**Background**

Assembly workers who push in plugs, clips and trim with the thumb and fingertips bend their finger joints backward hundreds of times a shift. We want a passive finger exoskeleton, worn over a work glove on thumb, index and middle finger, that takes this bending off the joints and leaves the hand free to grip. It has no power supply.

**Goals**

- Take a press of 50 N along the digit at its nose, and 20 N across the fingertip, without help from the wearer's muscles.
- Last 200,000 presses of 50 N.
- Let the middle knuckle bend to at least 90° and the end knuckles to 70°; give support within 10° of straight.
- Let the wearer feel the work through the fingertip.
- Allow worn grip surfaces to be replaced on their own.

**Constraints**

- Volume: 400 sets a year in this hand size. Other lengths and widths will follow in small numbers.
- Cost aim: 150 euros to make a set without the glove, tooling included and spread over two years.
- Mass: at most 35 g for all three digits, without the glove.
- Size: at most 42 mm wide on any digit; at most 90 mm long on a finger and 60 mm on the thumb.
- Environment: indoor and outdoor assembly, −10 to +45 °C, dust and sweat.
- Glove: coated knit, size 8, 1 mm thick. Gloved sizes, width by height:

| | Fingers | Thumb |
|---|---|---|
| Bone behind the first knuckle covered | 23.6 × 21 mm | 26 × 20.8 mm |
| Middle knuckle | 22.2 × 20.8 mm | none |
| End knuckle | 19 × 19.2 mm | 23.6 × 20.6 mm |
| Between the two knuckles | 30 mm | none |
| End knuckle to fingertip | 30.5 mm | 29.6 mm |

## Design

## What a press does to each knuckle

The 20 N across the fingertip is worst at the very nose of the shell, 35.2 mm ahead of a finger's end knuckle and 33.4 mm ahead of the thumb's.

| Knuckle | 20 N across | 50 N along, at the nose |
|---|---|---|
| Middle | 20 × 65.2 = 1.30 N m | 50 × 10.9 = 0.54 N m |
| Finger end | 20 × 35.2 = 0.70 N m | 50 × 7.2 = 0.36 N m |
| Thumb end | 20 × 33.4 = 0.67 N m | 50 × 5.9 = 0.30 N m |

The push along the finger passes above both axes, so it too straightens the hinges. One stop against straightening therefore serves both loads, and the press across sizes it.

## Where the hinge can go

| Layout | At the brief's limits | Verdict |
|---|---|---|
| Rigid splint | No flexion | Out |
| Plates hinged over the back | Axis at least 11.6 mm above the knuckle's; at 90° the shell shifts 2 × 11.6 × sin 45° = 16 mm against the finger | Out |
| Two coaxial pivots beside the knuckle | Follows the finger; adds width | Chosen |

No pin can cross the finger, so each hinge has two short pivots. Each finger gets a collar, a middle segment and a tip; the thumb gets a collar and a tip. That makes five hinges and ten pivots. The wearer's finger is the only drive, so there are no motors, springs, cables or hoses.

Width builds up from the middle of the finger: 11.4 mm of room, a 3.2 mm lug, a 2.8 mm bearing and a 0.8 mm screw head. Doubled, that is 36.4 mm. A finger collar reaches 16 mm behind its knuckle, which keeps the unit near 81 mm long.

The collars are closed rings. A finger collar's room is 20 mm high behind a 20.8 mm gloved knuckle, so it should pass with 0.4 mm of squeeze a side and then stay on. The thumb's, 19.6 mm behind 20.6 mm, squeezes 0.5 mm; both need trying on. A finger collar's palm side is cut back to a narrow band, to clear the middle bone at full curl.

## A stop that locks just short of straight

A tooth on the 5.92 mm bearing hub would sit only 3 mm from the axis and carry 1,304 / 2 / 3 = 217 N a side. Shoulders in the shells meet about 7 mm above the axis and carry 93 N a side; with half of the 20 N square to that, each pivot takes 94 N. I use the shoulders.

They meet at 7° of flexion. I estimate 3.6° of give at the middle knuckle at full load, play included, so the joint should stay slightly bent; this needs a test. A second pair of shoulders ends flexion at 100° on the middle knuckle and 80° on the end knuckles.

A finger collar's stop shoulder is the most heavily loaded, so its root has a 1.5 mm radius; the other lugs have 0.8 mm.

## A pivot that a screw cannot jam

| Pivot | Result |
|---|---|
| Cheek straight on a 3.52 mm post | 94 / (3.52 × 2.2) = 12 MPa on nylon |
| Cheek on a 5.92 mm acetal hub | 94 / (5.92 × 2.2) = 7 MPa, runs dry |

The hub wins. A steel post is pressed through the lug from inside, and the hub is pressed onto it from outside. An M2.5 screw clamps hub and lug against the post's head. The hub is 2.8 mm long and the cheek's bore 2.2 mm, which leaves 0.3 mm of end play each way however hard the screw is driven.

At 0.1 N m I expect about 150 N of clamp, or 150 / 15.2 mm² = 10 MPa under the hub. The post's head has two flats in a matching pocket, so the screw can be tightened again if the plastic creeps. The head lies 0.1 mm below the lug's inner face, clear of the finger.

## Shells without moulds

Aluminium shells of these shapes would weigh about 2.7 times as much: some 54 g against an estimated 20 g in nylon, and over the limit alone.

Moulded nylon needs five tools with side actions. At an assumed 12,000 euros each, that is 60,000 / 800 sets = 75 euros a set, half the cost aim, and again for each new size. Powder-printed PA12 needs no tools, so the cost aim settles it.

Over the pad's window only the tip's roof carries the nose. Its 1.2 mm wall therefore grows inward there, by up to about 0.7 mm at the flanks.

## Pads that come off

A glued pad would scrap the tip when it wears. This one has a 1 mm flange behind the window's rim and two mushroom studs, whose 3.6 mm heads catch behind 2.6 mm holes. The finger pad's wall is 1.2 mm, kept thin for feel, and the gloved fingertip lies directly against it.

TPU could also be sintered without a tool. I mould it, for a closed skin that wipes clean and sharp grooves 0.5 mm wide. At the same assumed price, the two moulds add 24,000 / 800 = 30 euros a set, and a new one is needed whenever the tip's size changes; new collars and middle segments need none.

## Materials and processes

| Piece | Per set | Material | Process | What it asks of the shape |
|---|---|---|---|---|
| Finger collar, middle, tip | 2 each | PA12 | Nylon powder printing, bores reamed in line | 0.3 mm between passing faces; slots open so powder falls out |
| Thumb collar, tip | 1 each | PA12 | Same | Same |
| Finger pad, thumb pad | 2, 1 | TPU | Injection moulding | Flank grooves open sideways; a land at the lip for the gate |
| Joint elements | 8 + 2 | Acetal (POM) | Turning | Plain hub, two lengths |
| Pivot posts | 8 + 2 | Stainless steel 303 | Turning, two flats milled | Two lengths |
| Slotted screw M2.5 × 3.5 | 10 | Stainless steel 304 | Bought | Low head, 7 × 0.8 mm |

## Assembly and service

1. Slide the tip's lugs between the middle segment's front cheeks.
2. On each side, squeeze the post in from inside and the hub on from outside, then fit the screw with thread locker.
3. Join the collar the same way. The thumb needs one hinge only.
4. Tuck the pad's heel behind the rim, swing its nose up and press both studs home.
5. Put on the glove and slide each unit down its straightened digit.

In service, pads unbutton and screws are reached from outside.

## Check against the brief

| Target | Verdict |
|---|---|
| 50 N along, 20 N across | Not yet: a hub's clamp can open under 20 N across; to be tested with a larger hub |
| 200,000 presses | To be tested, with larger cheeks |
| Flexion 90° / 70° | Met: 100° / 80° |
| Support within 10° of straight | Met: 7° |
| Feel through the fingertip | To be tested |
| Grip surface replaced alone | Met: no glue, pad buttons in |
| Width 42 mm | Met: 36.4 mm fingers, 35 mm thumb |
| Length 90 / 60 mm | Met: about 81 / 53 mm |
| Mass 35 g | Met by estimate: the pieces add up to about 31 g |
| −10 to +45 °C, dust and sweat | To be tested |
| 150 euros | Not costed; served by printed shells, one pivot design and bought screws. The pad moulds leave 120 euros, against which the rest must be quoted |

Weak spots that stay open:

- **Fatigue.** I estimate 27 MPa at the middle knuckle's cheek bores under 20 N across. PA12 bears some 23 to 28 MPa in such repeated loading, so there is no reserve. The cheeks must grow in radius round their bores before release.
- **Overload.** About 40 N across the pad would yield the shells locally. An empty shell is no crush guard. The instructions must warn of both.
- **Clamp.** With its end play taken up, the cheek pulls 1.7 mm outside the lug's face: 94 × 1.7 = 160 N mm. The hub's face starts to open at about 146 N mm, and sooner after creep. The hub needs a larger diameter.
- **Low pushes.** A push along the finger that lands below the end knuckle's axis tends to curl the tip, and the wearer must hold it. I have to ask the buyer whether such pushes occur; if so, the end hinge needs a lock.
- **Spread fingers.** With their knuckles level, index and middle finger must stay about 37 mm apart, centre to centre. If a grip trial shows that this hinders, the pivots between them must get thinner.
- **Grip on the digit.** The collars hold by a snug fit only. How a 50 N push divides between collar and fingertip needs wear tests. So does the collar's tilt under 20 N across, which presses each end on the finger with at least 1,304 / 16 = 81 N.

design.py (build123d, millimetres) builds the pieces and their assembly, and ends with product, the parts list, where each made piece names the folder of its shop programs. Its other words: bodies: what moves as one, the first standing still; joins: how the copies of a body hold; joints: a tree, each at 0 in the pose drawn; stops: copies that meet at the end of a range; order: each copy with the way it comes from, and how far; show: about six seconds of the product at work; stands: false if it is held, hung or bolted down; mounted: what a wall, door or bench holds; along: threaded on before the wire is fixed; yearly: how many are made in a year; spec: the ratings, loads, sizes and flows of such a product; tools: tool points with their payload. Part 1 of 2:

FILE: design.py
"""Passive finger exoskeleton: two finger units and a thumb unit, worn over a knit work glove."""

import functools
import math
from bisect import bisect
from itertools import accumulate

from build123d import *


# Each segment has its origin on its knuckle's axis: x toward the fingertip, y along the axis, z to the back of the finger.

# ---- Axes; flexion is counted from straight
LINK = 30  # middle knuckle (PIP) to end knuckle (DIP)
STOP = 7  # every hinge meets its stop this far short of straight
PIP_FLEXION, DIP_FLEXION, IP_FLEXION = 100, 80, 80
PIP_ROOM, DIP_ROOM, IP_ROOM = 11.4, 9.8, 12.1  # half the width between the lugs, for knuckles 20, 17 and 21.5 wide in a glove 1 thick
PIP_CHEEK, DIP_CHEEK, IP_CHEEK = 6.5, 5.8, 6.5  # radii of the cheeks
PIP_EYE, DIP_EYE, IP_EYE = 5, 4.4, 4.6  # radii of the lugs' eyes; the stop shoulders stand outside them
PIP_RELIEF, DIP_RELIEF, IP_RELIEF = 10.8, 8.4, 8.4  # radii of the room in which a lug's root swings, behind the cheek
PIP_RAMP = 2.4  # at the middle knuckle that room runs out in a ramp, so that the side plate has no notch where it is pulled hardest

INDEX, INDEX_PIP, INDEX_DIP = Location((3.5, 0.9, 91), (5.6, -12, -12)), 20, STOP
MIDDLE, MIDDLE_PIP, MIDDLE_DIP = Location((20.6, 40.2, 80.4), (-6, 19.3, -3)), 32, 31  # it stands clear of the index at every flexion
THUMB, THUMB_IP = Location((-17.3, -30, 43.1), (87, -3, -2.3)), STOP

# ---- The pivot, from the finger outward: the screw clamps the joint element and the lug on the post's head, and the cheek turns on the element
PIP_LUG, DIP_LUG, IP_LUG = 3.2, 2.8, 2.5  # thickness of the lugs
BEARING, THUMB_BEARING = 2.2, 1.5  # length of a cheek's bore
GAP = 0.3  # between printed faces that pass; also the cheek's end play, to the lug and to the screw's head
STOP_R = 0.8  # between a lug's eye and its stop shoulder
PIP_UNDERCUT, PIP_STOP_R = 0.45, 1.5  # a finger collar's eye is cut back so far, and its shoulder stands on this wider radius
HEEL = -80  # angle of the lug's lower shoulder, which ends the flexion
LEAD, BREAK = 0.3, 0.15  # lead-ins, and broken edges
LUG_BORE, CHEEK_BORE = 3.5, 6  # both reamed; the joint element's bore is the lug's
PRESS, RUNNING = 0.02, 0.08  # interference of the post in lug and joint element; play of the element in the cheek
POST_D, POST_SHORT = LUG_BORE + PRESS, 0.4  # the post ends at least this far short of the screw's head, so that a thin lug is clamped too
POST_HEAD_D, POST_FLATS, POST_HEAD, POST_SINK = 7, 5, 0.5, 0.6  # the head's two flats key it in its pocket, below the lug's inner face
SLEEVE_D = CHEEK_BORE - RUNNING
HEAD_D, HEAD_H, HEAD_EDGE = 7, 0.8, 0.2
HEAD_SINK, THUMB_HEAD_SINK = 0.7, 0.5  # depth of the head's seat in the cheek
SLOT_W, SLOT_DEPTH, SLOT_EDGE = 1, 0.4, 0.1
THREAD, PITCH, SCREW_L = 2.5, 0.45, 3.5  # ISO metric M2.5, tightened to 0.1 N m with a thread locker for plastics: 150 N, or 10 MPa under the joint element
NECK_D, NECK_L = 1.9, 0.7  # thread relief under the head
SEAT_PLAY = 0.25  # round the heads in their printed seats
CHEEK, THUMB_CHEEK = BEARING + HEAD_SINK, THUMB_BEARING + THUMB_HEAD_SINK
PIP_OUT, DIP_OUT, IP_OUT = PIP_ROOM + PIP_LUG + GAP + CHEEK, DIP_ROOM + DIP_LUG + GAP + CHEEK, IP_ROOM + IP_LUG + GAP + THUMB_CHEEK  # half the width over the cheeks
SLEEVE_L, THUMB_SLEEVE_L = BEARING + 2 * GAP, THUMB_BEARING + 2 * GAP
POST_L, THUMB_POST_L = DIP_LUG - POST_SINK + SLEEVE_L - POST_SHORT, IP_LUG - POST_SINK + THUMB_SLEEVE_L - POST_SHORT

# ---- Shells
WALL, EDGE_R = 1.2, 0.3
STIFFENING, STIFFENING_RAMP = 0.8, (14, 21)  # over the pad's window a tip's wall grows inward, by so much at the flanks; from which x to which it rises
VENT, VENT_R, VENT_WEB, VENT_SHIFT = 4.3, 0.3, 0.2, (1.9, 3.7)  # side of a triangle, and the radius of its corners; distance between two points before they are rounded; the third one's step from the first
SIDE_VENTS, NAIL_VENTS, THUMB_VENTS = (15.2, 0.3), (26.5, 0), (23.6, 0)
PLATE_BLEND, PLATE_CROWN = 4.5, 45  # a side plate runs out into the oval over this height, and is crowned with this radius
OVER = 25  # half the length of a cut right across a unit

# Rows: x, half width of the oval, bottom, top, height of the widest line, fullness [, half width over the side plates, their half height [, fullness below the widest line]]
COLLAR_SKIN = [
    (-18, 12.8, -12, 11.5, 0, 2.05, 12.8, 1, 2.1),
    (-13, 12.8, -11.8, 11.3, 0, 2.05, 13.2, 1, 2.2),
    (-8, 13, -11.9, 11.3, 0, 2.1, 15.9, 2.5, 3),
    (-4, 13.3, -12, 11.3, 0, 2.3, 16.8, 4.6, 3.6),
    (0, 13.6, -12, 11.3, 0, 2.7, 16.8, 5.6, 3.6),
    (7, 13.8, -12, 11.3, 0, 3.4, 16.8, 5.6, 3.6),
]
COLLAR_ROOM = [  # the thick flanks are dished at half height, behind the lugs
    (-19, 11.6, -10.4, 10.2, 0, 2.05),
    (-13, 11.3, -10.1, 9.9, 0, 2.05),
    (-9.5, 11.3, -10, 10, 0, 2.05, 12.5, 1.5),
    (-7, 11.3, -10, 10, 0, 2.05, 12.1, 1.5),
    (-4.5, 11.3, -10.1, 10, 0, 2.15),
    (-2, PIP_ROOM, -10.2, 10.1, 0, 2.3),
    (8, PIP_ROOM, -10.2, 10.1, 0, 2.3),
]
MIDDLE_SKIN = [
    (-8, 13.8, -11, 11, 0, 2.5, PIP_OUT, 5.8),
    (4, 13.8, -11, 11, 0, 2.5, PIP_OUT, 5.8),
    (9, 13.3, -10.5, 11.1, 0, 2.4, 17.4, 4.7),
    (16, 12.7, -9.8, 11.3, 0, 2.4, 15.5, 3.9),
    (21, 12.3, -9.7, 11.3, 0, 2.4, 15.1, 3.8),
    (27, 11.9, -9.7, 11.1, 0, 2.5, DIP_OUT, 5),
    (37, 11.9, -9.7, 11.1, 0, 2.5, DIP_OUT, 5),
]
MIDDLE_ROOM = [
    (-9, PIP_ROOM, -9.8, 9.8, 0, 2.5),
    (2, PIP_ROOM, -9.8, 9.8, 0, 2.5),
    (9, 12.6, -9.3, 9.8, 0, 2.5),
    (16, 12.1, -8.6, 10, 0, 2.5),
    (21, 11.8, -8.5, 10.1, 0, 2.5),
    (28, DIP_ROOM, -8.4, 9.8, 0, 2.6),
    (38, DIP_ROOM, -8.4, 9.8, 0, 2.6),
]
TIP_ROOT = [
    (-7, 12.1, -8.6, 10.4, 1, 3, 15.2, 5),
    (3, 12.1, -8.6, 10.4, 1, 2.8, 15.1, 5),
    (8, 12, -8.6, 10.4, 1, 2.5, 14.1, 3),
    (13, 11.9, -8.7, 10.4, 1.5, 2.4, 12.4, 2),
]
TIP_ROOT_ROOM = [  # the thick flanks are dished at half height, ahead of the lugs
    (-8, DIP_ROOM, -7.6, 9, 0.5, 2.6),
    (3, DIP_ROOM, -7.6, 9, 0.5, 2.6),
    (8, 10.4, -7.4, 9.1, 1, 2.6, 11.3, 1.5),
]
THIMBLE = [
    (13, 11.9, -8.7, 10.4, 1.5, 2.4),
    (18, 11.5, -8.9, 10.3, 2.4, 2.4),
    (22, 11, -8.5, 10.1, 3.4, 2.4),
    (26, 10.1, -7.2, 9.8, 4.4, 2.4),
    (29.5, 8.7, -5.1, 9.4, 5.1, 2.4),
    (32.3, 6.7, -1.8, 9, 5.9, 2.4),
    (34.2, 4.2, 2, 8.5, 6.5, 2.3),
    (35, 2.2, 4.9, 7.9, 6.9, 2.2),
    (35.2, 0.6, 6.8, 7.4, 7.2, 2),
]
THUMB_COLLAR_SKIN = [
    (-21, 13.8, -11.4, 11.4, 0, 2.15, 13.8, 2),
    (-13, 14, -11.2, 11.3, 0, 2.15, 14.9, 2.5),
    (-6, 14.4, -11.4, 11.3, 0, 2.3, 16.3, 5.8),
    (0, 14.6, -11.5, 11.2, 0, 2.7, IP_OUT, 6),
    (8, 14.6, -11.5, 11.2, 0, 2.7, IP_OUT, 6),
]
THUMB_COLLAR_ROOM = [  # the palm band stands in behind the knuckle and keeps the unit on
    (-22, 12.4, -10.1, 10.1, 0, 2.1),
    (-13, 12.4, -9.7, 9.9, 0, 2.05),
    (-7, 12.3, -9.7, 9.9, 0, 2.15),
    (-1, IP_ROOM, -9.9, 9.9, 0, 2.8),
    (9, IP_ROOM, -9.9, 9.9, 0, 3.4),
]
THUMB_ROOT = [
    (-7, 14.6, -10.6, 11, 0.5, 3.4, 16.9, 6),
    (4, 14.6, -10.6, 11, 0.5, 3.2, 16.8, 6),
    (9, 14.5, -10.5, 10.9, 0.5, 2.6, 16.2, 3.5),
    (14, 14.4, -10.5, 10.6, 0.8, 2.4, 15, 2),
]
THUMB_ROOT_ROOM = [  # dished like a finger tip's
    (-8, IP_ROOM, -9.4, 9.6, 0, 6),
    (4, IP_ROOM, -9.4, 9.6, 0, 5.5),
    (9, 13.1, -9.2, 9.6, 0.5, 3, 14, 1.5),
    (14, 13.3, -9.2, 9.4, 0.8, 2.4),
]
THUMB_THIMBLE = [
    (19, 14.3, -10.3, 10.2, 1.4, 2.4),
    (24, 12.8, -9, 9.6, 2.6, 2.4),
    (28.2, 10.3, -6.4, 8.9, 3.7, 2.4),
    (31, 7.5, -3, 8.2, 4.5, 2.3),
    (32.6, 4.6, 0.6, 7.5, 5.2, 2.2),
    (33.2, 2.3, 3.5, 6.7, 5.6, 2.1),
    (33.4, 0.6, 5.5, 6.1, 5.9, 2),
]
THUMB_PAD_SKIN = [
    (19, 15.1, -10.6, 10.6, 1.5, 2.4),
    (24, 14.5, -9.5, 10.4, 3, 2.4),
    (28.4, 12.2, -6.9, 10, 4, 2.4),
    (31.8, 8.6, -3, 9.2, 4.7, 2.3),
    (33.5, 4.9, 0.8, 8, 5.3, 2.2),
    (34.1, 2.4, 3.5, 7, 5.7, 2.1),
    (34.3, 0.6, 5.5, 6.2, 5.9, 2),
]

# Rims of the segments, seen from the side (x, z), each from the back of the finger to the palm
COLLAR_REAR = [(-14.2, 13), (-15, 11), (-15.9, 8.3), (-14.3, 4.2), (-13.1, 0.2), (-13.4, -3.3), (-14.7, -6.4), (-16, -9), (-15.9, -11.1), (-14.3, -13)]
COLLAR_BROW = [(-4.8, 13), (-4.3, 11), (-3.2, 9.3), (-1.2, 8.1), (1.6, 7.3)]
COLLAR_THROAT = [(0.5, -6.2), (-2, -6.4), (-3.7, -7.2), (-4.5, -8.6), (-4.7, -10.4), (-4.7, -13)]
PIP_SCALLOP = [(12.2, 13), (11.3, 10.9), (9.6, 9.4), (6.9, 8.2), (3.5, 7.6), (0, 7.4)]
STRAP_REAR = [(3.4, -6), (6.6, -4.9), (9.4, -4.1), (12.3, -4.4), (14.2, -5.7), (15.4, -7.6), (16.8, -9.1), (17.9, -11)]
DIP_SCALLOP = [(19.3, 13), (19.6, 11), (21.1, 8.8), (24.3, 7.2), (27.3, 6.7), (LINK, 6.5)]
STRAP_FRONT = [(27, -5.4), (24.1, -4.6), (21.9, -4.3), (20.3, -5.2), (19.8, -6.9), (20.2, -8.8), (20.5, -11)]
TIP_BROW = [(12.9, 12), (12.4, 10.5), (11.4, 9), (9.6, 7.3), (7, 6.2), (3, 6.3), (-1, 6.5)]
TIP_THROAT = [(-0.5, -5.6), (4, -5.6), (7.2, -6.1), (9.6, -7.1), (11.9, -8.6), (12.9, -11)]
FINGER_WINDOW = [(39, 4.6), (35.5, 5.2), (32.6, 5.7), (29, 5.9), (26, 5.7), (23, 4.7), (20.4, 2.8), (18.2, -0.3), (17.1, -3.9), (16.9, -7), (17.3, -13)]
THUMB_REAR = [(-17.2, 13), (-17.8, 11.3), (-19.2, 8.4), (-17.2, 4.6), (-14.2, 1), (-13.6, -3), (-15, -6.5), (-16.5, -9.4), (-16.2, -11), (-15, -13)]
THUMB_SCALLOP = [(-6.6, 13), (-5.6, 11), (-4.1, 9.4), (-2.2, 8.3), (0, 7.5)]
THUMB_COLLAR_THROAT = [(-3, -6.3), (-6, -6.3), (-8.8, -7.6), (-10.7, -10), (-11.4, -13)]  # cut back, so that it nips no fold at full flexion
THUMB_BROW = [(9.7, 12.5), (9.2, 10.2), (8.1, 8.4), (6, 7.4), (3, 7.3), (-1, 7.4)]
THUMB_THROAT = [(-0.5, -6.2), (4, -6.2), (7.5, -6.7), (10.6, -8), (12.9, -10.2), (13.8, -12.5)]
THUMB_WINDOW = [(39, 3.8), (35, 4.1), (32, 4.3), (28, 4.4), (24.5, 4.1), (21.5, 3), (19.3, 0.5), (18.4, -3.5), (18.3, -8), (18.6, -14)]
KNUCKLE_WINDOW, WINDOW_Z, WINDOW_LEAN = [(-8.6, 0), (-8.3, 2.2), (-7.3, 4.8), (-5.3, 8.2), (-1.4, 12.3)], 9.8, 0.45  # in the thumb's collar, seen from above (x, y), at that height; its wall leans back
REAR_BEVEL, BEVEL_W, BEVEL_DEPTH = [(-13.7, 8), (-12.2, 5.2), (-11.3, 3.2), (-10.9, 0.5)], 2.2, 0.7  # the crease behind which a collar's rear edge is bevelled
SWELL, SWELL_SPAN = [(-1.6, 0.6), (-1.6, -0.3), (0.2, -0.3), (1.8, 0.3), (0.2, 0.6)], (18.5, 26.5)  # the swell over a finger's window: its section, and from which x to which
PALM_SCALLOP = (11, 10.9)  # half width and half height of the room that a collar's palm side leaves for the middle bone at full flexion
RECESS_DEPTH = 4.8  # over which a recess opens
EYE_BLANK = 5.6  # the rim passes this far beyond a lug's axis, before its eye is cut
COLLAR_RECESS, TIP_RECESS, THUMB_RECESS = (76, -15, -20, 1.1, 0.6), (54, -8, -55, 0.7, 6), (62, -8, -55, 0.1, 6)  # the angles between which a recess follows its cheek, its heading from there, how far it opens outward, and the blend between the two

# ---- Pads
PAD_SUNK, PAD_PLAY = 0.2, 0.2  # a finger pad's ribs lie this far below the shell; play round a pad
PAD_INSIDE, THUMB_PAD_INSIDE = 1.4, 1  # depth of a pad's inner face below the shell's skin
# A pad's flange lies behind the window's rim, and two mushroom studs button it into the shell, at heel and nose
FLANGE, FLANGE_PLAY, LAP, FLANGE_ROOT = 1, 0.25, 2.2, 3.5  # its thickness; play to the printed wall; its reach behind the rim, and into the pad
FINGER_STUDS, THUMB_STUDS = ((14, -6.7), (31, 5.8)), ((15.4, -8.4), (30.2, 4.4))  # x and z of the faces that the heel's and the nose's stud enter
STUD_D, STUD_HOLE, STUD_HEAD_D, STUD_POINT_D = 2.4, 2.6, 3.6, 2  # a drill clears the hole, and the head catches by 0.5 all round
STUD_GRIP, STUD_NECK, STUD_L = 1, 1.1, 2  # the wall that it passes; its length to the head, and overall
STUD_SLOT, STUD_ROOM = 4.1, 1.3  # width and height of the slot for its head, open to the rear so that the powder falls out
HEEL_TAB_L, HEEL_TAB_W = 7, 9  # the tab that carries the heel's stud
NOSE_SLOPE = 28  # of the back of a pad's solid nose
GATE_LAND = 0.7  # a pad's lip is bevelled so deep, under the shell's nose, and the mould's gate opens on that land
HEEL_SEAT, NOSE_SEAT = 2, 2.3  # how far the two seats reach behind their holes
GROOVE_W, GROOVE_DEPTH, GROOVE_DRAFT = 0.5, 0.4, 20
CROSS_W, CROSS_DEPTH = 0.7, 0.3
SIDE_GROOVES = [  # lengthwise grooves on a pad's flanks, seen from the side
    [(16, -0.3), (21.5, 0), (25.9, 1.1), (29.5, 2.9), (32.2, 5.2), (33, 6.2)],
    [(16, -2.9), (21.1, -2.4), (26, -1.1), (30.3, 1.2), (33.3, 3.9)],
    [(16, -4.8), (20.9, -4.5), (25.8, -3.2), (30, -1), (32.3, 0.9)],
    [(16, -6.9), (20.7, -6.7), (25.4, -5.5), (29.4, -3.5)],
]
CROSS_GROOVE = [(23.2, 6.4), (24.3, 4.5), (26, 1.2), (26.4, -1), (26.2, -3.3), (25.4, -5.5)]
TREAD_PITCH, TREAD_RIBS = 1.8, 5  # lengthwise grooves along the underside and up the nose
SOLE = TREAD_PITCH * (TREAD_RIBS - 1) / 2  # half the width of the strip that has them
PAD_TILT = 30  # the sole faces forward by this much
NOSE_GROOVES, NOSE_PITCH, NOSE_START = 8, 1.45, (27.5, -6.5)  # fine cross grooves under the nose, right up to its lip
THUMB_TREAD = (-0.6, -0.9)  # on the wider thumb pad the grooves stand further back and lower

# ---- The glove as it is worn. Stations: x, y, z, half width, half height
# A gloved knuckle is at most 0.6 a side higher than the rings that pass it: the glove gives so much, and the knuckle then keeps the unit on
PIP_KNUCKLE, DIP_KNUCKLE, IP_KNUCKLE = (11.1, 10.4), (9.5, 9.6), (11.8, 10.3)
# At the knuckles the glove stands off the finger in loose, hollow folds, which a ring flattens as it passes
KNIT, SLACK = 1, 1.4  # the glove's thickness, and the air under the folds' crests
MIDDLE_SLACK, END_SLACK = (0, 0.8, 0, 0, 0, 1, SLACK), (SLACK, 1.1, 0.6, 0, 0)  # at the stations of the two bones
FOLD = 0.1
CUFF = [(-153, 58, 27.6, 30, 26.4), (-137, 53.5, 30.4, 29, 24.4), (-119, 48.5, 33.7, 28, 22.4), (-99, 44, 37, 29.2, 23.3)]
CUFF_RIBS, RIB_RISE = 20, 0.15
CUFF_SEAM = 0.6  # radius of the furrow along the cuff's thumb side
HEM, HEM_RISE, CUFF_WALL = 6, 0.8, 2
PALM = [(-104, 45, 36.3, 27.5, 21.8), (-92, 42.5, 38, 30, 23), (-76, 40.5, 43, 34.5, 23), (-61, 40, 53.5, 39, 21), (-48, 40, 65.5, 41.5, 18), (-36, 40, 76, 38, 15)]
PALM_ACROSS = (0.03, 1, -0.2)
INDEX_RAY = [(-80, 32, 47, 12, 12), (-66, 22, 56, 14.5, 14.5), (-53, 15, 66, 15, 14.6), (-43, 11.5, 75.5, 14, 14), (-32, 8.5, 84, 13, 12.8)]
MIDDLE_RAY = [(-45, 37, 71, 10, 10), (-35, 37.5, 79.5, 11.5, 11.5), (-23, 39, 85.5, 12, 12), (-10, 40.5, 88, 11.7, 11.3)]
THUMB_RAY = [(-87, 35, 34.5, 15, 15), (-76, 15, 35.5, 19.5, 18.5), (-64, -5, 36.8, 19, 15.5), (-52, -20, 40, 15.7, 12.3)]
RING_FINGER = [(-42, 58, 65, 9, 9), (-23, 63.5, 72, 10.5, 11), (0, 68, 70, 10, 10.5), (13.1, 68.5, 58.5, 10, 10.5), (19, 67, 39.8, 9.3, 9.5), (18.8, 64.5, 25, 9, 8.8), (17.8, 63, 15.4, 8, 7.6)]
LITTLE_FINGER = [(-50, 66, 55, 9, 9), (-31, 78.5, 59, 9.5, 10), (-11, 87, 55, 9, 9.5), (-1, 88.5, 43.5, 8.5, 8.7), (0, 86, 31, 8, 8), (-3, 83.5, 22, 7.3, 7)]
WEBS = (12, 13, 5, 5, 3)  # radii at the roots of index, thumb, middle, little and ring finger
# The flesh of the first bones is 0.4 to 0.9 fuller than their collars, which grip it all round
FIRST_BONE = [(-19, 0, -0.1, 11.7, 10.6), (-13, 0, -0.1, 11.8, 10.5), (-7, 0, 0, 11.7, 10.4), (-1, 0, 0, 10.6, 10)]
MIDDLE_BONE = [(0, 0, 0, *PIP_KNUCKLE), (5.5, 0, 0.4, 11, 10.4), (10.5, 0, 0.6, 11.1, 9.4), (15, 0, 0.7, 11.1, 9.3), (19.5, 0, 0.7, 10.9, 9.3), (24, 0, 0.5, 10, 9.6), (LINK, 0, 0, *DIP_KNUCKLE)]
END_BONE = [(1, 0, 0.2, 9.3, 9.3), (6, 0, 0.5, 9.4, 9.2), (11, 0, 1.2, 9.3, 7.9), (16, 0, 1.4, 8.8, 7.4), (23.3, 0, 0.6, 8.4, 7.2)]
THUMB_FIRST_BONE = [(-21, 0, -0.4, 12.6, 10.4), (-13, 0, -0.2, 13, 10.4), (-7, 0, -0.1, 12.7, 10.3), (-1, 0, 0, 11.4, 9.8)]
THUMB_END_BONE = [(0, 0, 0, *IP_KNUCKLE), (5, 0, 0.1, 11.9, 9.9), (10, 0, 0.3, 12, 9.1), (16, 0, 0.5, 11.4, 8.1), (21.8, 0, -0.4, 11, 7.8)]


def polar(r, angle, x=0):
    return x + r * math.cos(math.radians(angle)), r * math.sin(math.radians(angle))


def section(x, half, z0, z1, mid, above, plate, reach, below):
    """The outline across the finger: an oval, with a flat plate raised on each side."""
    fine = []
    for k in range(241):
        t = math.pi * (k / 240 - 0.5)
        n = above if t > 0 else below
        y = half * abs(math.cos(t)) ** (2 / n)
        z = mid + (z1 - mid if t > 0 else z0 - mid) * abs(math.sin(t)) ** (2 / n)
        if plate > half:
            f = min(max((reach + PLATE_BLEND - abs(z)) / PLATE_BLEND, 0), 1)
            y += (plate - z * z / (2 * PLATE_CROWN) - y) * f * f * (3 - 2 * f) * math.tanh(2 * (plate - half))
        fine.append(Vector(x, y, z))
    run = [0, *accumulate((b - a).length for a, b in zip(fine, fine[1:]))]
    spots = [(bisect(run, s := run[-1] * k / 16) - 1, s) for k in range(1, 16)]
    side = [fine[i] + (fine[i + 1] - fine[i]) * ((s - run[i]) / (run[i + 1] - run[i])) for i, s in spots]
    points = [*side[7:], Vector(x, 0, z1), *(Vector(x, -p.Y, p.Z) for p in reversed(side)), Vector(x, 0, z0), *side[:7]]
    return Wire([Edge.make_spline(points, periodic=True, parameters=list(range(len(points) + 1)))])


def even(rows, count):
    """Rows at even steps, on curves that pass through the given ones and never overshoot them."""
    steps = [math.dist(a[:4], b[:4]) for a, b in zip(rows, rows[1:])]
    rates = [[(v - u) / h for u, v in zip(a, b)] for a, b, h in zip(rows, rows[1:], steps)]
    slopes = [rates[0], *([2 * p * q / (p + q) if p * q > 0 else 0 for p, q in zip(a, b)] for a, b in zip(rates, rates[1:])), rates[-1]]
    out = []
    for i in range(count):
        s, k = i * sum(steps) / (count - 1), 0
        while k < len(steps) - 1 and s > steps[k]:
            s, k = s - steps[k], k + 1
        t, h = s / steps[k], steps[k]
        out.append([(1 + 2 * t) * (1 - t) ** 2 * a + t * (1 - t) ** 2 * h * p + t * t * (3 - 2 * t) * b + t * t * (t - 1) * h * q for a, b, p, q in zip(rows[k], rows[k + 1], slopes[k], slopes[k + 1])])
    return out


def body(rows):
    """A smooth solid along x through the rows."""
    rows = [(*r, *(r[1], 2, r[5])[len(r) - 6:]) for r in rows]
    rows = even(rows, round(sum(math.dist(a[:4], b[:4]) for a, b in zip(rows, rows[1:])) / 2) + 2)
    return Solid.make_loft([section(*r) for r in rows])


def sunk(rows, depth):
    """The rows of a thimble with its sides, back, floor and nose moved inward by depth."""
    first, nose = rows[0][0], rows[-1][0]
    less = lambda size: size - depth * math.tanh(size / 3)
    return [(x - depth * ((x - first) / (nose - first)) ** 3, less(half), mid - less(mid - z0), mid + less(z1 - mid), mid, n) for x, half, z0, z1, mid, n in rows]


def stiffened(thimble):
    """The rows that a tip's room follows: flanks and nail draw in where the window leaves them alone to carry the nose."""
    start, end = STIFFENING_RAMP
    share = lambda x: 1 - STIFFENING / thimble[0][1] * min(max((x - start) / (end - start), 0), 1)
    return [(x, half * share(x), z0, mid + (z1 - mid) * share(x), mid, n) for x, half, z0, z1, mid, n in thimble]


def between(*rims):
    """All that lies between two rims, seen from the side."""
    with BuildPart() as prism:
        with BuildSketch(Plane.XZ):
            with BuildLine():
                for rim in rims:
                    Spline(*rim) if len(rim) > 2 else Line(*rim)
                Line(rims[0][0], rims[1][0])
                Line(rims[0][-1], rims[1][-1])
            make_face()
        extrude(amount=OVER, both=True)
    return prism.part


def opening(window, shift=(0, 0)):
    """All that lies below and in front of a pad's window, seen from the side."""
    edge = [(x + shift[0], z + shift[1]) for x, z in window]
    return between(edge, [(edge[0][0] + 1, edge[-1][1] - 1), (edge[-1][0] + 1, edge[-1][1] - 1)])


def half_shell(skin, room, rear, front, seats=None, clear=None):
    """The near half of a segment's wall, between two rounded rims; seats stand into its room, and clear is cut out of a rim."""
    with BuildPart() as wall:
        add(body(skin))
        add(body(room) - seats if seats else body(room), mode=Mode.SUBTRACT)
        add(between(rear, front) - clear if clear else between(rear, front), mode=Mode.INTERSECT)
        rims = [e for f in wall.faces().filter_by(GeomType.EXTRUSION) for e in f.edges()]
        fillet([e for f in wall.faces().filter_by(GeomType.BSPLINE) for e in f.edges() if e in rims], EDGE_R)
        split(bisect_by=Plane.XZ)
    return wall.part


def sector(r, start, end):
    with BuildSketch() as fan:
        with BuildLine():
            Polyline(polar(r, start), (0, 0), polar(r, end))
            ThreePointArc(polar(r, start), polar(r, (start + end) / 2), polar(r, end))
        make_face()
    return fan.sketch


def layer(y):
    """The plane across a hinge's axis, y out from the middle on the near side."""
    return Plane.XZ.offset(y)


@functools.cache
def cheek_pockets(room, lug, bearing, relief, eye, flexion, ramp=0):
    """What a hinge takes out of the segment that carries the cheeks; the lugs come from +x."""
    inner = room + lug + GAP
    with BuildPart() as pockets:
        with BuildSketch(Plane.XZ) as swing:  # room for the lugs; the sector's two ends are the stop shoulders
            add(sector(relief, HEEL - flexion, 90))
            Circle(eye + GAP)
            corners = swing.vertices().filter_by(lambda v: Vector(v).length > relief - GAP)
            fillet([*corners, swing.vertices().sort_by_distance((0, eye, 0))[0]], STOP_R - GAP)
            fillet(swing.vertices().sort_by_distance(polar(eye, HEEL - flexion))[0], BREAK)
        extrude(amount=inner)
        fillet(pockets.edges().group_by(Axis.Y)[0], GAP)
        if ramp:
            with BuildSketch(Plane.XY):
                Polygon((relief - ramp - 1, -inner - 1), (relief + 1, -inner - 1), (relief + 1, ramp + 1 - inner), align=None)
            revolve(axis=Axis.Y, mode=Mode.SUBTRACT)
        with BuildSketch(Plane.XY):  # bearing on the joint element, with its lead-in, and the seat of the screw's head
            seat, r = inner + bearing, CHEEK_BORE / 2
            Polygon((0, -inner), (r, -inner), (r, BREAK - seat), (r + BREAK, -seat), (HEAD_D / 2 + SEAT_PLAY, -seat), (HEAD_D / 2 + SEAT_PLAY, -OVER), (0, -OVER), align=None)
        revolve(axis=Axis.Y)
        mirror(about=Plane.XZ)
    return pockets.part


@functools.cache
def lug_pockets(room, lug, cheek, eye, recess, stop_r=STOP_R):
    """What a hinge takes out of the segment that carries the lugs; their root lies toward +x."""
    top, leave, heading, opens, blend = recess
    with BuildPart() as pockets:
        with BuildSketch(Plane.XZ) as around:  # the eye, between the two stop shoulders
            add(sector(2 * cheek, 90 + STOP, 360 + HEEL))
            Circle(eye, mode=Mode.SUBTRACT)
            fillet(around.vertices().sort_by_distance((0, eye, 0))[0], stop_r)
            fillet(around.vertices().sort_by_distance((0, -eye, 0))[0], GAP)
        extrude(amount=OVER)
        for y, flare in ((room + lug, 0), (room + lug + RECESS_DEPTH, 2 * opens)):  # recess for the cheek, running out toward the palm
            r = cheek + GAP + flare
            start = Vector(polar(r, leave + 3 * flare))
            end = start + Vector(polar(2 * cheek, heading))
            with BuildSketch(layer(y)) as outline:
                with BuildLine():
                    ThreePointArc(polar(r, top), polar(r, top / 2), start)
                    Polyline(start, end, (end.X, -3 * cheek), (-2 * cheek, -3 * cheek), (-2 * cheek, 2 * cheek), (polar(r, top)[0], 2 * cheek), polar(r, top))
                make_face()
                fillet(outline.vertices().sort_by_distance(start)[0], blend)
        loft(ruled=True)
        with BuildSketch(Plane.XZ):  # pocket that keys the post's head, long in the direction in which the stop pulls on it
            Circle(POST_HEAD_D / 2 + SEAT_PLAY)
            Rectangle(OVER, POST_FLATS + 2 * SEAT_PLAY, mode=Mode.INTERSECT)
        extrude(amount=room + POST_SINK)
        with BuildSketch(Plane.XY):  # the post's bore, with a lead-in
            seat, r = room + POST_SINK, LUG_BORE / 2
            Polygon((0, -seat), (r + BREAK, -seat), (r, -seat - BREAK), (r, -OVER), (0, -OVER), align=None)
        revolve(axis=Axis.Y)
        mirror(about=Plane.XZ)
    return pockets.part


def vents():
    """Three triangles: two point to point, and a third beside them."""
    r = VENT / math.sqrt(3)
    with BuildSketch() as three:
        with Locations((-r - VENT_WEB / 2, 0), (-r - VENT_WEB / 2 + VENT_SHIFT[0], VENT_SHIFT[1]), Location((r + VENT_WEB / 2, 0), 180)):
            RegularPolygon(r, 3)
        fillet(three.vertices(), VENT_R)
    return three.sketch


def round_end(x, r, start, end, steps=8):
    return [polar(r, start + (end - start) * k / steps, x) for k in range(steps + 1)]


BACKWARD = Rot(0, 0, 180)


def curled_bone():
    """The room of the finger's middle bone at full flexion, in the collar's frame."""
    with BuildPart() as bone:
        with BuildSketch(Plane.YZ.rotated((0, PIP_FLEXION, 0))):
            with Locations((0, MIDDLE_BONE[2][2])):
                Ellipse(*PALM_SCALLOP)
        extrude(amount=OVER)
    return bone.part


def rear_bevel(count=6):
    """The facet along the upper flank of a finger collar's rear edge, on the near side; it runs out at both ends."""
    skin, crease = body(COLLAR_SKIN), Edge.make_spline([Vector(x, -OVER, z) for x, z in REAR_BEVEL])
    sections = []
    for k in range(count + 1):
        back = (crease % (k / count)).cross(Vector(0, 1, 0)) * -BEVEL_W
        front, rear = (skin.find_intersection_points(Axis(crease @ (k / count) + step, (0, 1, 0)))[0][0] for step in (Vector(), back))
        fade = (BEVEL_DEPTH + BREAK) * (1 - math.sin(math.pi * k / count))
        front, rear, out = front + (0, -BREAK, 0), rear + (0, BEVEL_DEPTH - fade, 0), Vector(0, -BEVEL_W, 0)
        past = rear + (rear - front) / 2
        sections.append(Wire.make_polygon([front, past, past + out, front + out]))
    return Solid.make_loft(sections)


def make_finger_collar():
    """Closed ring on the finger's first bone, with two lugs toward the fingertip. Between its two tabs the palm side is cut back to a narrow band."""
    with BuildPart() as collar:
        add(half_shell(COLLAR_SKIN, COLLAR_ROOM, COLLAR_REAR, COLLAR_BROW + round_end(0, EYE_BLANK, 45, -45, 2) + COLLAR_THROAT, clear=curled_bone()))
        add(BACKWARD * lug_pockets(PIP_ROOM, PIP_LUG, PIP_CHEEK, PIP_EYE - PIP_UNDERCUT, COLLAR_RECESS, PIP_STOP_R), mode=Mode.SUBTRACT)
        add(rear_bevel(), mode=Mode.SUBTRACT)
        mirror(about=Plane.XZ)
    return collar.part


def make_finger_middle():
    """Two vented side plates with four cheeks, a bridge over the finger and a strap under it."""
    with BuildPart() as middle:
        add(half_shell(MIDDLE_SKIN, MIDDLE_ROOM, PIP_SCALLOP + round_end(0, PIP_CHEEK, 120, 270, 7) + STRAP_REAR, DIP_SCALLOP + round_end(LINK, DIP_CHEEK, 60, -90, 7) + STRAP_FRONT))
        add(BACKWARD * cheek_pockets(PIP_ROOM, PIP_LUG, BEARING, PIP_RELIEF, PIP_EYE, PIP_FLEXION, PIP_RAMP), mode=Mode.SUBTRACT)
        add(Pos(LINK, 0, 0) * cheek_pockets(DIP_ROOM, DIP_LUG, BEARING, DIP_RELIEF, DIP_EYE, DIP_FLEXION), mode=Mode.SUBTRACT)
        with BuildSketch(Plane.XZ):
            with Locations(SIDE_VENTS):
                add(vents())
        extrude(amount=OVER, mode=Mode.SUBTRACT)
        mirror(about=Plane.XZ)
    return middle.part


def make_thumb_collar():
    """Broad band with two cheeks; its front edge is the rear half of the knuckle's window. It closes under the thumb"""
    with BuildPart() as collar:
        add(half_shell(THUMB_COLLAR_SKIN, THUMB_COLLAR_ROOM, THUMB_REAR, THUMB_SCALLOP + round_end(0, IP_CHEEK, 60, -90, 7) + THUMB_COLLAR_THROAT))
        with BuildSketch(Plane.XY.offset(WINDOW_Z)):
            with BuildLine():
                edge = [(x, -y) for x, y in KNUCKLE_WINDOW[:0:-1]] + KNUCKLE_WINDOW
                Spline(*edge)
                Polyline(edge[-1], (IP_CHEEK, edge[-1][1]), (IP_CHEEK, edge[0][1]), edge[0])
            make_face()
        extrude(amount=IP_CHEEK, dir=Vector(-WINDOW_LEAN, 0, 1).normalized(), both=True, mode=Mode.SUBTRACT)
        add(cheek_pockets(IP_ROOM, IP_LUG, THUMB_BEARING, IP_RELIEF, IP_EYE, IP_FLEXION), mode=Mode.SUBTRACT)
        mirror(about=Plane.XZ)
    return collar.part


def lining(thimble, depth):
    """A thimble's rows at that depth, carried on backward past the pad's flange."""
    rows = sunk(thimble, depth)
    return [(rows[0][0] - 8, *rows[0][1:]), *rows]


def skin_at(thimble, depth):
    """The face at that depth; inside the wall it follows the tip's room."""
    return body(lining(thimble if depth < WALL else stiffened(thimble), depth)).faces().sort_by(SortBy.AREA)[-1]


def rim_planes(thimble, window, count=24):
    """Planes square to the near half of a window's inner edge, from nose to heel: x runs along the wall, away from the window."""
    with BuildPart() as cap:
        add(body(lining(thimble, WALL)))
        add(opening(window), mode=Mode.SUBTRACT)
        split(bisect_by=Plane.XZ)
    skin = cap.faces().filter_by(GeomType.BSPLINE).sort_by(SortBy.AREA)[-1]
    edge = Wire([e for f in cap.faces().filter_by(GeomType.EXTRUSION) for e in f.edges() if e in skin.edges()])
    backward = (edge @ 0).X < (edge @ 1).X
    planes = []
    for k in range(count):
        u = (k + 0.5) / count
        at, way = (edge @ (1 - u), -(edge % (1 - u))) if backward else (edge @ u, edge % u)
        planes.append(Plane(at, x_dir=way.cross(skin.normal_at(at)), z_dir=way))
    return planes


def rim_sections(thimble, planes, corners):
    """A section laid on the wall in each of the planes. Corners: way from the window's edge, depth below the skin."""
    skins = {depth: skin_at(thimble, depth) for depth in {depth for _, depth in corners}}
    return [[skins[depth].closest_points(plane.origin + plane.x_dir * way)[0].project_to_plane(plane) for way, depth in corners] for plane in planes]


def stud_places(studs):
    """Where the heel's and the nose's stud enter the shell; z points along the stud."""
    (heel_x, heel_z), (nose_x, nose_z) = studs
    return Location((heel_x, 0, heel_z), (180, 0, 0)), Location((nose_x, 0, nose_z))


def stud_seats(studs, play=0):
    """What stands into a tip's room for the two studs: a flat floor across the heel, and a solid nose."""
    (heel_x, heel_z), (nose_x, _) = studs
    rear, front = heel_x - HEEL_SEAT - play, heel_x + 3 * HEEL_SEAT
    with BuildPart() as seats:
        with BuildSketch(Plane.XZ):
            Polygon((rear, heel_z), (rear - STUD_SLOT, heel_z - STUD_SLOT), (front, heel_z - STUD_SLOT), (front, heel_z), align=None)
            with Locations((nose_x - NOSE_SEAT - play, 0)):
                Rectangle(OVER, OVER, align=Align.MIN)
        extrude(amount=OVER, both=True)
    return seats.part


def stud_hole():
    """A through hole with a lead-in, and behind it the slot in which the stud's head lies."""
    with BuildPart() as hole:
        with BuildSketch(Plane.XZ):
            r = STUD_HOLE / 2
            Polygon((0, -LEAD), (r + 2 * LEAD, -LEAD), (r, LEAD), (r, STUD_GRIP), (0, STUD_GRIP), align=None)
        revolve(axis=Axis.Z)
        with BuildSketch(Plane.XY.offset(STUD_GRIP)):
            SlotCenterPoint((-STUD_SLOT / 4, 0), (0, 0), STUD_SLOT)
        extrude(amount=STUD_ROOM)
    return hole.part


def tip_shell(root, root_room, thimble, brow, throat, window, studs, nail_vents, hinge, swell=None):
    """Thimble over the nail, with two lugs, and under the fingertip a window with a hole at each end for the pad's studs."""
    skin = root + [row for row in thimble if row[0] > root[-1][0]]
    with BuildPart() as tip:
        add(half_shell(skin, root_room + sunk(stiffened(thimble), WALL), brow + round_end(0, EYE_BLANK, 135, 225, 2) + throat, [(2 * OVER, OVER / 2), (2 * OVER, -OVER / 2)], stud_seats(studs)))
        if swell:
            add(swell)
        add(opening(window), mode=Mode.SUBTRACT)
        add(lug_pockets(*hinge), mode=Mode.SUBTRACT)
        mirror(about=Plane.XZ)
        with Locations(*stud_places(studs)):
            add(stud_hole(), mode=Mode.SUBTRACT)
        with BuildSketch(Plane.XY):
            with Locations(Location(nail_vents, 90)):
                add(vents())
        extrude(amount=OVER, mode=Mode.SUBTRACT)
    return tip.part


def make_finger_tip():
    planes = [plane for plane in rim_planes(THIMBLE, FINGER_WINDOW) if SWELL_SPAN[0] < plane.origin.X < SWELL_SPAN[1]]
    swell = Solid.make_loft([Wire.make_polygon(ring) for ring in rim_sections(THIMBLE, planes, SWELL)])
    return tip_shell(TIP_ROOT, TIP_ROOT_ROOM, THIMBLE, TIP_BROW, TIP_THROAT, FINGER_WINDOW, FINGER_STUDS, NAIL_VENTS, (DIP_ROOM, DIP_LUG, DIP_CHEEK, DIP_EYE, TIP_RECESS), swell)


def make_thumb_tip():
    return tip_shell(THUMB_ROOT, THUMB_ROOT_ROOM, THUMB_THIMBLE, THUMB_BROW, THUMB_THROAT, THUMB_WINDOW, THUMB_STUDS, THUMB_VENTS, (IP_ROOM, IP_LUG, IP_CHEEK, IP_EYE, THUMB_RECESS))


def flank_groove(skin, points, shift, width, depth, count=12):
    """A groove along a line seen from the side. Its walls open toward that side and leave blunt ribs."""
    line = Edge.make_spline([Vector(x + shift[0], -OVER, z + shift[1]) for x, z in points])
    spots = [skin.find_intersection_points(Axis(line @ (k / count), (0, 1, 0)))[0] for k in range(count + 1)]
    draft, sections = math.tan(math.radians(GROOVE_DRAFT)), []
    floor = width / 2 - depth * draft
    for k, (at, normal) in enumerate(spots):
        across = (spots[min(k + 1, count)][0] - spots[max(k - 1, 0)][0]).cross(normal).normalized()
        side = across.Y / normal.Y
        corners = [(-floor, -depth), (floor, -depth), (floor + 2 * depth * max(side, draft), depth), (-floor + 2 * depth * min(side, -draft), depth)]
        sections.append(Wire.make_polygon([at + across * u + normal * v for u, v in corners]))
    return Solid.make_loft(sections)


def sole_blades(shift):
    with BuildPart() as blades:
        with BuildSketch(Plane.XZ):
            with Locations(Location(Vector(NOSE_START) + shift, PAD_TILT)):
                with GridLocations(NOSE_PITCH, 0, NOSE_GROOVES, 1, align=(Align.MIN, Align.CENTER)):
                    Rectangle(GROOVE_W, OVER / 2)
        extrude(amount=SOLE)
        with Locations(*[(0, -k * TREAD_PITCH, 0) for k in range(TREAD_RIBS // 2 + 1)]):
            Box(4 * OVER, GROOVE_W, 2 * OVER)
        split(bisect_by=Plane.XZ)
    return blades.part


def flange_planes(thimble, window, studs):
    """The flange runs from the heel into the pad's solid nose."""
    return [plane for plane in rim_planes(stiffened(thimble), window) if plane.origin.X < studs[1][0] + 1]


def flange(thimble, window, studs):
    """The near half of a pad's flange, a little past the middle; it is full on the outside, and runs out into the pad's wall."""
    full, inside = WALL - 0.4, WALL + FLANGE_PLAY + FLANGE
    corners = [(-FLANGE_ROOT, full + 0.1), (-LAP, full), (0, full), (LAP, full), (LAP, inside - LEAD), (LAP - 2 * LEAD, inside), (-FLANGE, inside)]
    rings = rim_sections(thimble, flange_planes(thimble, window, studs), corners)
    far = [[Vector(p.X, -p.Y, p.Z) for p in ring] for ring in rings[:-3:-1]]
    return Solid.make_loft([Wire.make_polygon(ring) for ring in rings + far])


def stud():
    """Mushroom stud; its point finds the hole, and its thin brim folds back on the way through."""
    with BuildPart() as mushroom:
        with BuildSketch(Plane.XZ):
            r, head = STUD_D / 2, STUD_HEAD_D / 2
            Polygon((0, -STUD_GRIP / 2), (r, -STUD_GRIP / 2), (r, STUD_NECK), (head, STUD_NECK), (head, STUD_NECK + LEAD), (STUD_POINT_D / 2, STUD_L), (0, STUD_L), align=None)
        revolve(axis=Axis.Z)
    return mushroom.part


def nose_back(studs):
    """A place on the sloping back of a pad's nose, just under its top edge: x points into the nose, and z up its back."""
    x, z = studs[1]
    return Location((x - NOSE_SEAT - FLANGE_PLAY, 0, z - LEAD), (0, -NOSE_SLOPE, 0))


def before_nose(studs):
    """All that lies in front of the back of a pad's nose."""
    with BuildPart() as front:
        with Locations(nose_back(studs)):
            Box(3 * OVER, 2 * OVER, 3 * OVER, align=(Align.MIN, Align.CENTER, Align.CENTER))
    return front.part


def half_pad(skin, depth, inside, thimble, window, studs, shift):
    """The near half of a pad: the ribbed cup in the window, its flange, and the heel's tab and the solid nose with their studs."""
    heel_x, heel_z = studs[0]
    outside = body(lining(skin, depth))
    with BuildPart() as shell:  # the room that the tip takes, with its play
        Box(4 * OVER, 2 * OVER - 2, 2 * OVER)
        add(body(lining(stiffened(thimble), WALL + FLANGE_PLAY)) - before_nose(studs) - stud_seats(studs, FLANGE_PLAY), mode=Mode.SUBTRACT)
        add(opening(window, (PAD_PLAY, -PAD_PLAY)), mode=Mode.SUBTRACT)
    with BuildPart() as half:
        add(outside)
        add(body(lining(thimble, inside)), mode=Mode.SUBTRACT)
        add(opening(window, (-LEAD, LEAD)), mode=Mode.INTERSECT)
        add(flange(thimble, window, studs))
        add(body(lining(thimble, WALL - LEAD)) & before_nose(studs))  # solid, so that a push from outside drives the stud home; the fingertip rests against it
        with BuildSketch(Plane.XZ):  # the heel's tab, with a ramp for the fingertip at each end
            with Locations((heel_x - HEEL_SEAT - LEAD, heel_z - LEAD)):
                Trapezoid(HEEL_TAB_L, FLANGE + LEAD, 45, align=Align.MIN)
        extrude(amount=HEEL_TAB_W / 2, both=True)
        add(shell.part, mode=Mode.SUBTRACT)
        forward = Vector(polar(1, PAD_TILT)[0], 0, polar(1, PAD_TILT)[1])
        lip = (Rot(0, PAD_TILT, 0) * half.part).bounding_box().max.X
        split(bisect_by=Plane(forward * (lip - GATE_LAND), z_dir=forward), keep=Keep.BOTTOM)
        add(sole_blades(shift) - body(lining(skin, depth + GROOVE_DEPTH)), mode=Mode.SUBTRACT)
        for line in SIDE_GROOVES:
            add(flank_groove(outside, line, shift, GROOVE_W, GROOVE_DEPTH), mode=Mode.SUBTRACT)
        add(flank_groove(outside, CROSS_GROOVE, shift, CROSS_W, CROSS_DEPTH), mode=Mode.SUBTRACT)
        with Locations(*stud_places(studs)):
            add(stud())
        split(bisect_by=Plane.XZ)
    return half.part


def pad(*sizes):
    """Exchangeable grip cup. Its heel is tucked in behind the rim and its nose swung up; then the two studs are pressed home."""
    with BuildPart() as cup:
        add(half_pad(*sizes))
        mirror(about=Plane.XZ)
    return cup.part


def make_finger_pad():
    return pad(THIMBLE, PAD_SUNK, PAD_INSIDE, THIMBLE, FINGER_WINDOW, FINGER_STUDS, (0, 0))


def make_thumb_pad():
    return pad(THUMB_PAD_SKIN, 0, THUMB_PAD_INSIDE, THUMB_THIMBLE, THUMB_WINDOW, THUMB_STUDS, THUMB_TREAD)


def joint_element(length):
    """Acetal hub on which a cheek turns; its length sets the end play. Origin: the end that is clamped on the lug; z points out of the unit."""
    with BuildPart() as element:
        Cylinder(SLEEVE_D / 2, length, align=(Align.CENTER, Align.CENTER, Align.MIN))
        chamfer(element.edges().group_by(Axis.Z)[0], BREAK)
        Hole(LUG_BORE / 2)
    return element.part


def make_joint_element():
    return joint_element(SLEEVE_L)


def make_thumb_joint_element():
    return joint_element(THUMB_SLEEVE_L)


def pivot_post(length):
    """Threaded post with a keyed head; posts as sold are too long and too thick in the head. Origin: under its head; z points out of the unit."""
    with BuildPart() as post:
        with BuildSketch(Plane.XZ):
            r, head = POST_D / 2, POST_HEAD_D / 2
            Polygon((0, -POST_HEAD), (head - BREAK, -POST_HEAD), (head, BREAK - POST_HEAD), (head, 0), (r, 0), (r, length - BREAK), (r - BREAK, length), (0, length), align=None)
        revolve(axis=Axis.Z)
        Box(OVER, POST_FLATS, OVER, mode=Mode.INTERSECT)
        Hole(THREAD / 2)
    return post.part


def make_pivot_post():
    return pivot_post(POST_L)


def make_thumb_pivot_post():
    return pivot_post(THUMB_POST_L)


def make_pivot_screw():
    """Slotted binding screw with a low, flat head. Origin: under its head; the shank points to -z."""
    with BuildPart() as screw:
        with BuildSketch(Plane.XZ):
            r, head = THREAD / 2, HEAD_D / 2
            Polygon((0, HEAD_H), (head - HEAD_EDGE, HEAD_H), (head, HEAD_H - HEAD_EDGE), (head, 0), (NECK_D / 2, 0), (NECK_D / 2, -NECK_L), (r, -NECK_L), (r, LEAD - SCREW_L), (r - LEAD, -SCREW_L), (0, -SCREW_L), align=None)
        revolve(axis=Axis.Z)
        with BuildSketch(Plane.YZ):
            w = SLOT_W / 2
            Polygon((0, HEAD_H - SLOT_DEPTH), (w, HEAD_H - SLOT_DEPTH), (w, HEAD_H - SLOT_EDGE), (w + SLOT_EDGE, HEAD_H), (0, HEAD_H), align=None)
            mirror(about=Plane.YZ)
        extrude(amount=HEAD_D, both=True, mode=Mode.SUBTRACT)
    return screw.part


def limb(stations, across=(0, 1, 0), start=True, end=True, count=14, rib=0.0):
    """A smooth, oval limb through its stations, with domed or square ends; rib raises every second section."""
    path = Edge.make_spline([Vector(s[:3]) for s in stations])
    rows = even([(path.param_at_point(s[:3]) * path.length, *s[3:], 0) for s in stations], count)
    ovals = [(path @ min(s / path.length, 1), path % min(s / path.length, 1), a + rib * (-1) ** k, b + rib * (-1) ** k) for k, (s, a, b, _) in enumerate(rows)]
    dome = lambda c, t, a, b, way: [(c + t * way * b * math.sin(k), t, a * math.cos(k), b * math.cos(k)) for k in map(math.radians, (20, 40, 58, 74, 86))]
    wires = []
    for centre, way, a, b in dome(*ovals[0], -1)[::-1] * start + ovals + dome(*ovals[-1], 1) * end:
        side = (Vector(across) - way * way.dot(Vector(across))).normalized()
        points = [centre + side * a * math.cos(k * math.pi / 6) + way.cross(side) * b * math.sin(k * math.pi / 6) for k in range(-3, 9)]
        wires.append(Wire([Edge.make_spline(points, periodic=True, parameters=list(range(13)))]))
    return Solid.make_loft(wires, ruled=rib > 0)

def knuckle(half, r):
    """The room that a knuckle takes as it turns about y."""
    with BuildPart() as ball:
        with BuildSketch(Plane.XY):
            Ellipse(r + FOLD, half + FOLD)
            split(bisect_by=Plane.YZ)
        revolve(axis=Axis.Y)
    return ball.part


def placed(place, stations):
    return [(*(place * Pos(*s[:3])).position, *s[3:]) for s in stations]


def make_glove():
    """Cuff, palm, the two free fingers, and the first bones of the three digits that wear a unit."""
    worn = ((INDEX, INDEX_RAY, FIRST_BONE), (THUMB, THUMB_RAY, THUMB_FIRST_BONE), (MIDDLE, MIDDLE_RAY, FIRST_BONE))
    digits = [(ray + placed(place, bone), Plane(place).y_dir, False) for place, ray, bone in worn] + [(finger, (0, 1, 0), True) for finger in (LITTLE_FINGER, RING_FINGER)]
    with BuildPart() as glove:
        add(limb(PALM, PALM_ACROSS, start=False))
        for (stations, across, free), blend in zip(digits, WEBS):
            palm, digit = glove.part, limb(stations, across, end=free, count=14 if free else 22)
            add(digit)
            fillet(new_edges(palm, digit, combined=glove.part), blend)
        for place, joint in ((INDEX, PIP_KNUCKLE), (MIDDLE, PIP_KNUCKLE), (THUMB, IP_KNUCKLE)):
            add(place * knuckle(*joint), mode=Mode.SUBTRACT)
        add(limb(CUFF, PALM_ACROSS, start=False, end=False, count=2 * CUFF_RIBS + 1, rib=RIB_RISE))
        way = (Vector(CUFF[1][:3]) - CUFF[0][:3]).normalized()
        mouth = Plane(Vector(CUFF[0][:3]) - way * HEM / 2, x_dir=Vector(PALM_ACROSS) - way * way.dot(Vector(PALM_ACROSS)), z_dir=way)
        add(limb([(*(Vector(s[:3]) - mouth.x_dir * s[3]), CUFF_SEAM, CUFF_SEAM) for s in CUFF], mouth.y_dir), mode=Mode.SUBTRACT)
        with BuildSketch(mouth):
            Ellipse(CUFF[0][3] + HEM_RISE, CUFF[0][4] + HEM_RISE)
        extrude(amount=HEM)
        with BuildSketch(mouth):
            Ellipse(CUFF[0][3] - CUFF_WALL, CUFF[0][4] - CUFF_WALL)
        extrude(amount=2 * HEM, mode=Mode.SUBTRACT)
    return glove.part


def grown(bone, slack, wider=0, higher=0):
    return [(x, y, z, half + wider, height + fold + higher) for (x, y, z, half, height), fold in zip(bone, slack)]


def make_glove_middle_bone():
    """Where the glove is slack, there is air between it and the bare finger."""
    bare = limb(grown(MIDDLE_BONE, [0] * len(MIDDLE_BONE), -KNIT, -KNIT))
    with BuildPart() as sleeve:
        add(limb(grown(MIDDLE_BONE, MIDDLE_SLACK)))
        add(limb(grown(MIDDLE_BONE, MIDDLE_SLACK, -2 * KNIT, -KNIT - FOLD)) - bare, mode=Mode.SUBTRACT)
    return sleeve.part


def make_glove_fingertip():
    """Its rear edge is the front flank of the folds, and lies over their air."""
    with BuildPart() as sleeve:
        add(limb(grown(END_BONE, END_SLACK), start=False))
        add(knuckle(DIP_KNUCKLE[0], DIP_KNUCKLE[1] + SLACK), mode=Mode.SUBTRACT)
    return sleeve.part


def make_glove_thumb_tip():
    with BuildPart() as sleeve:
        add(limb(THUMB_END_BONE))
    return sleeve.part


# ---- Where the links stand
INDEX_LINK, MIDDLE_LINK = INDEX * Rot(0, INDEX_PIP, 0), MIDDLE * Rot(0, MIDDLE_PIP, 0)
INDEX_TIP, MIDDLE_TIP = INDEX_LINK * Pos(LINK, 0, 0) * Rot(0, INDEX_DIP, 0), MIDDLE_LINK * Pos(LINK, 0, 0) * Rot(0, MIDDLE_DIP, 0)
THUMB_TIP = THUMB * Rot(0, THUMB_IP, 0)

# Each hinge: the frame of its lugs with their root toward +x, half the room between them, and their thickness
HINGES = [(INDEX * BACKWARD, PIP_ROOM, PIP_LUG), (INDEX_TIP, DIP_ROOM, DIP_LUG), (MIDDLE * BACKWARD, PIP_ROOM, PIP_LUG), (MIDDLE_TIP, DIP_ROOM, DIP_LUG), (THUMB_TIP, IP_ROOM, IP_LUG)]
PIVOTS = [(lugs * Location(Plane((0, side * room, 0), x_dir=(1, 0, 0), z_dir=(0, side, 0))), lug) for lugs, room, lug in HINGES for side in (-1, 1)]
FINGER_PIVOTS, THUMB_PIVOTS = PIVOTS[:-2], PIVOTS[-2:]
HEAD_SEATS = [place * Pos(0, 0, lug + length) for pivots, length in ((FINGER_PIVOTS, SLEEVE_L), (THUMB_PIVOTS, THUMB_SLEEVE_L)) for place, lug in pivots]
SLOT_ANGLES = [55, -16, 4, 40, 30, 30, 46, 45, 25, 50]

if __name__ == "__main__":
    collar, middle, tip, finger_pad = make_finger_collar(), make_finger_middle(), make_finger_tip(), make_finger_pad()
    element, post, screw = make_joint_element(), make_pivot_post(), make_pivot_screw()
    thumb_element, thumb_post = make_thumb_joint_element(), make_thumb_pivot_post()
    middle_bone, fingertip = make_glove_middle_bone(), make_glove_fingertip()
    assembly = Compound(children=[
        Location() * make_glove(),  # Glove-1
        *[place * middle_bone for place in (INDEX_LINK, MIDDLE_LINK)],  # Glove finger
        *[place * fingertip for place in (INDEX_TIP, MIDDLE_TIP)],  # Glove fingertip
        THUMB_TIP * make_glove_thumb_tip(),  # Glove thumb-1
        *[place * collar for place in (INDEX, MIDDLE)],  # Finger collar
        *[place * middle for place in (INDEX_LINK, MIDDLE_LINK)],  # Finger middle
        *[place * tip for place in (INDEX_TIP, MIDDLE_TIP)],  # Finger tip
        *[place * finger_pad for place in (INDEX_TIP, MIDDLE_TIP)],  # Finger pad
        THUMB * make_thumb_collar(),  # Thumb collar-1
        THUMB_TIP * make_thumb_tip(),  # Thumb tip-1
        THUMB_TIP * make_thumb_pad(),  # Thumb pad-1
        *[place * Pos(0, 0, lug) * element for place, lug in FINGER_PIVOTS],  # Joint element
        *[place * Pos(0, 0, lug) * thumb_element for place, lug in THUMB_PIVOTS],  # Thumb joint element
        *[place * Pos(0, 0, POST_SINK) * post for place, _ in FINGER_PIVOTS],  # Pivot post
        *[place * Pos(0, 0, POST_SINK) * thumb_post for place, _ in THUMB_PIVOTS],  # Thumb pivot post
        *[place * Rot(0, 0, angle) * screw for place, angle in zip(HEAD_SEATS, SLOT_ANGLES)],  # Pivot screw
    ])


def hinge(name, on, moves, place, flexion, bones):
    return {"name": name, "type": "hinge", "on": on, "moves": moves, "at": list(place.position), "axis": list(Plane(place).y_dir), "range": [STOP - DRAWN[name], flexion - DRAWN[name]], "holds_by": bones}


def pivot(n):
    """Post, joint element and screw of one pivot; the last two pivots are the thumb's."""
    k = n - len(FINGER_PIVOTS)
    return [f"Thumb pivot post-{k}", f"Thumb joint element-{k}", f"Pivot screw-{n}"] if k > 0 else [f"Pivot post-{n}", f"Joint element-{n}", f"Pivot screw-{n}"]


def pins(*numbers):
    return [part for n in numbers for part in pivot(n)]


def along(place, x, y, z):
    plane = Plane(place)
    return list(plane.x_dir * x + plane.y_dir * y + plane.z_dir * z)


def pin_hinge(place, first):
    """The steps that close one hinge. Parallel jaws, one of them through the knuckle's window, squeeze the post home and then the element onto it; both stay put for the screw."""
    steps = []
    for n, inward in ((first, 1), (first + 1, -1)):
        post, *outer = pivot(n)
        steps.append({"put": [post], "path": [along(place, 0, inward * (POST_L + 3), 0), along(place, 0, 0, OVER)]})
        steps += [{"put": [part], "from": along(place, 0, -inward, 0), "travel": 2 * POST_L} for part in outer]
    return steps


def button_pad(name, tip, studs):
    """A pad slides in heel first, with its nose hanging down, and is swung up about its heel."""
    x, z = studs[0]
    return {"put": [name], "turn": {"at": list((tip * Pos(x + HEEL_SEAT, 0, z)).position), "axis": along(tip, 0, 1, 0), "angle": PAD_SWING}, "from": along(tip, 1, 0, 0), "travel": OVER}


def finger_unit(name, n, collar, link, tip):
    return {"group": name, "steps": [
        {"put": [f"Finger middle-{n}"]},
        {"put": [f"Finger tip-{n}"], "from": along(link, 1, 0, 0), "travel": OVER},
        *pin_hinge(link * Pos(LINK, 0, 0), 4 * n - 1),
        {"put": [f"Finger collar-{n}"], "from": along(collar, -1, 0, 0), "travel": OVER},
        *pin_hinge(link * BACKWARD, 4 * n - 3),
        button_pad(f"Finger pad-{n}", tip, FINGER_STUDS),
    ]}


def post_entry(folder, length):
    return {"folder": folder, "material": "stainless steel 303", "finish": "stainless steel", "threads": [{"male": False, "d": THREAD, "pitch": PITCH, "from": [0, 0, length], "to": [0, 0, -POST_HEAD]}]}


def bend_to(flexions):
    return {joint: flexion - drawn for (joint, drawn), flexion in zip(DRAWN.items(), flexions)}


DRAWN = {"index PIP": INDEX_PIP, "index DIP": INDEX_DIP, "middle PIP": MIDDLE_PIP, "middle DIP": MIDDLE_DIP, "thumb IP": THUMB_IP}
LUGS_ON = ["Finger collar-1", "Finger tip-1", "Finger collar-2", "Finger tip-2", "Thumb tip-1"]  # the segment of each hinge that has the lugs
PAD_SWING = 20  # degrees
PINCH = (73, 55, 73, 55, 60)
CURL = (PIP_FLEXION, DIP_FLEXION, PIP_FLEXION, DIP_FLEXION, STOP)
PRESS_ALONG, PRESS_ACROSS = 50, 20  # newtons: the permitted press along the finger, and with the pad
FINGER_TOUCH, THUMB_TOUCH = (29.5, 0, -4.9), (28.4, 0, -6.9)  # where the pads meet the work

SHELL = {"material": "PA12", "finish": "#8e8f91 plastic"}
PAD = {"material": "TPU", "finish": "#9b9c9d rubber"}
ELEMENT = {"material": "acetal (POM)", "finish": "white plastic"}
GLOVE = {"material": "fabric", "finish": "#323335 fabric", "prop": True}
GLOVE_SECTIONS = [("Glove finger-1", INDEX), ("Glove fingertip-1", INDEX_TIP), ("Glove finger-2", MIDDLE), ("Glove fingertip-2", MIDDLE_TIP), ("Glove thumb-1", THUMB)]
GLOVE_NAME = "knit work glove with nitrile foam coat, size 8, as worn"

product = {
    "name": "Passive finger exoskeleton on a work glove",
    "yearly": 400,
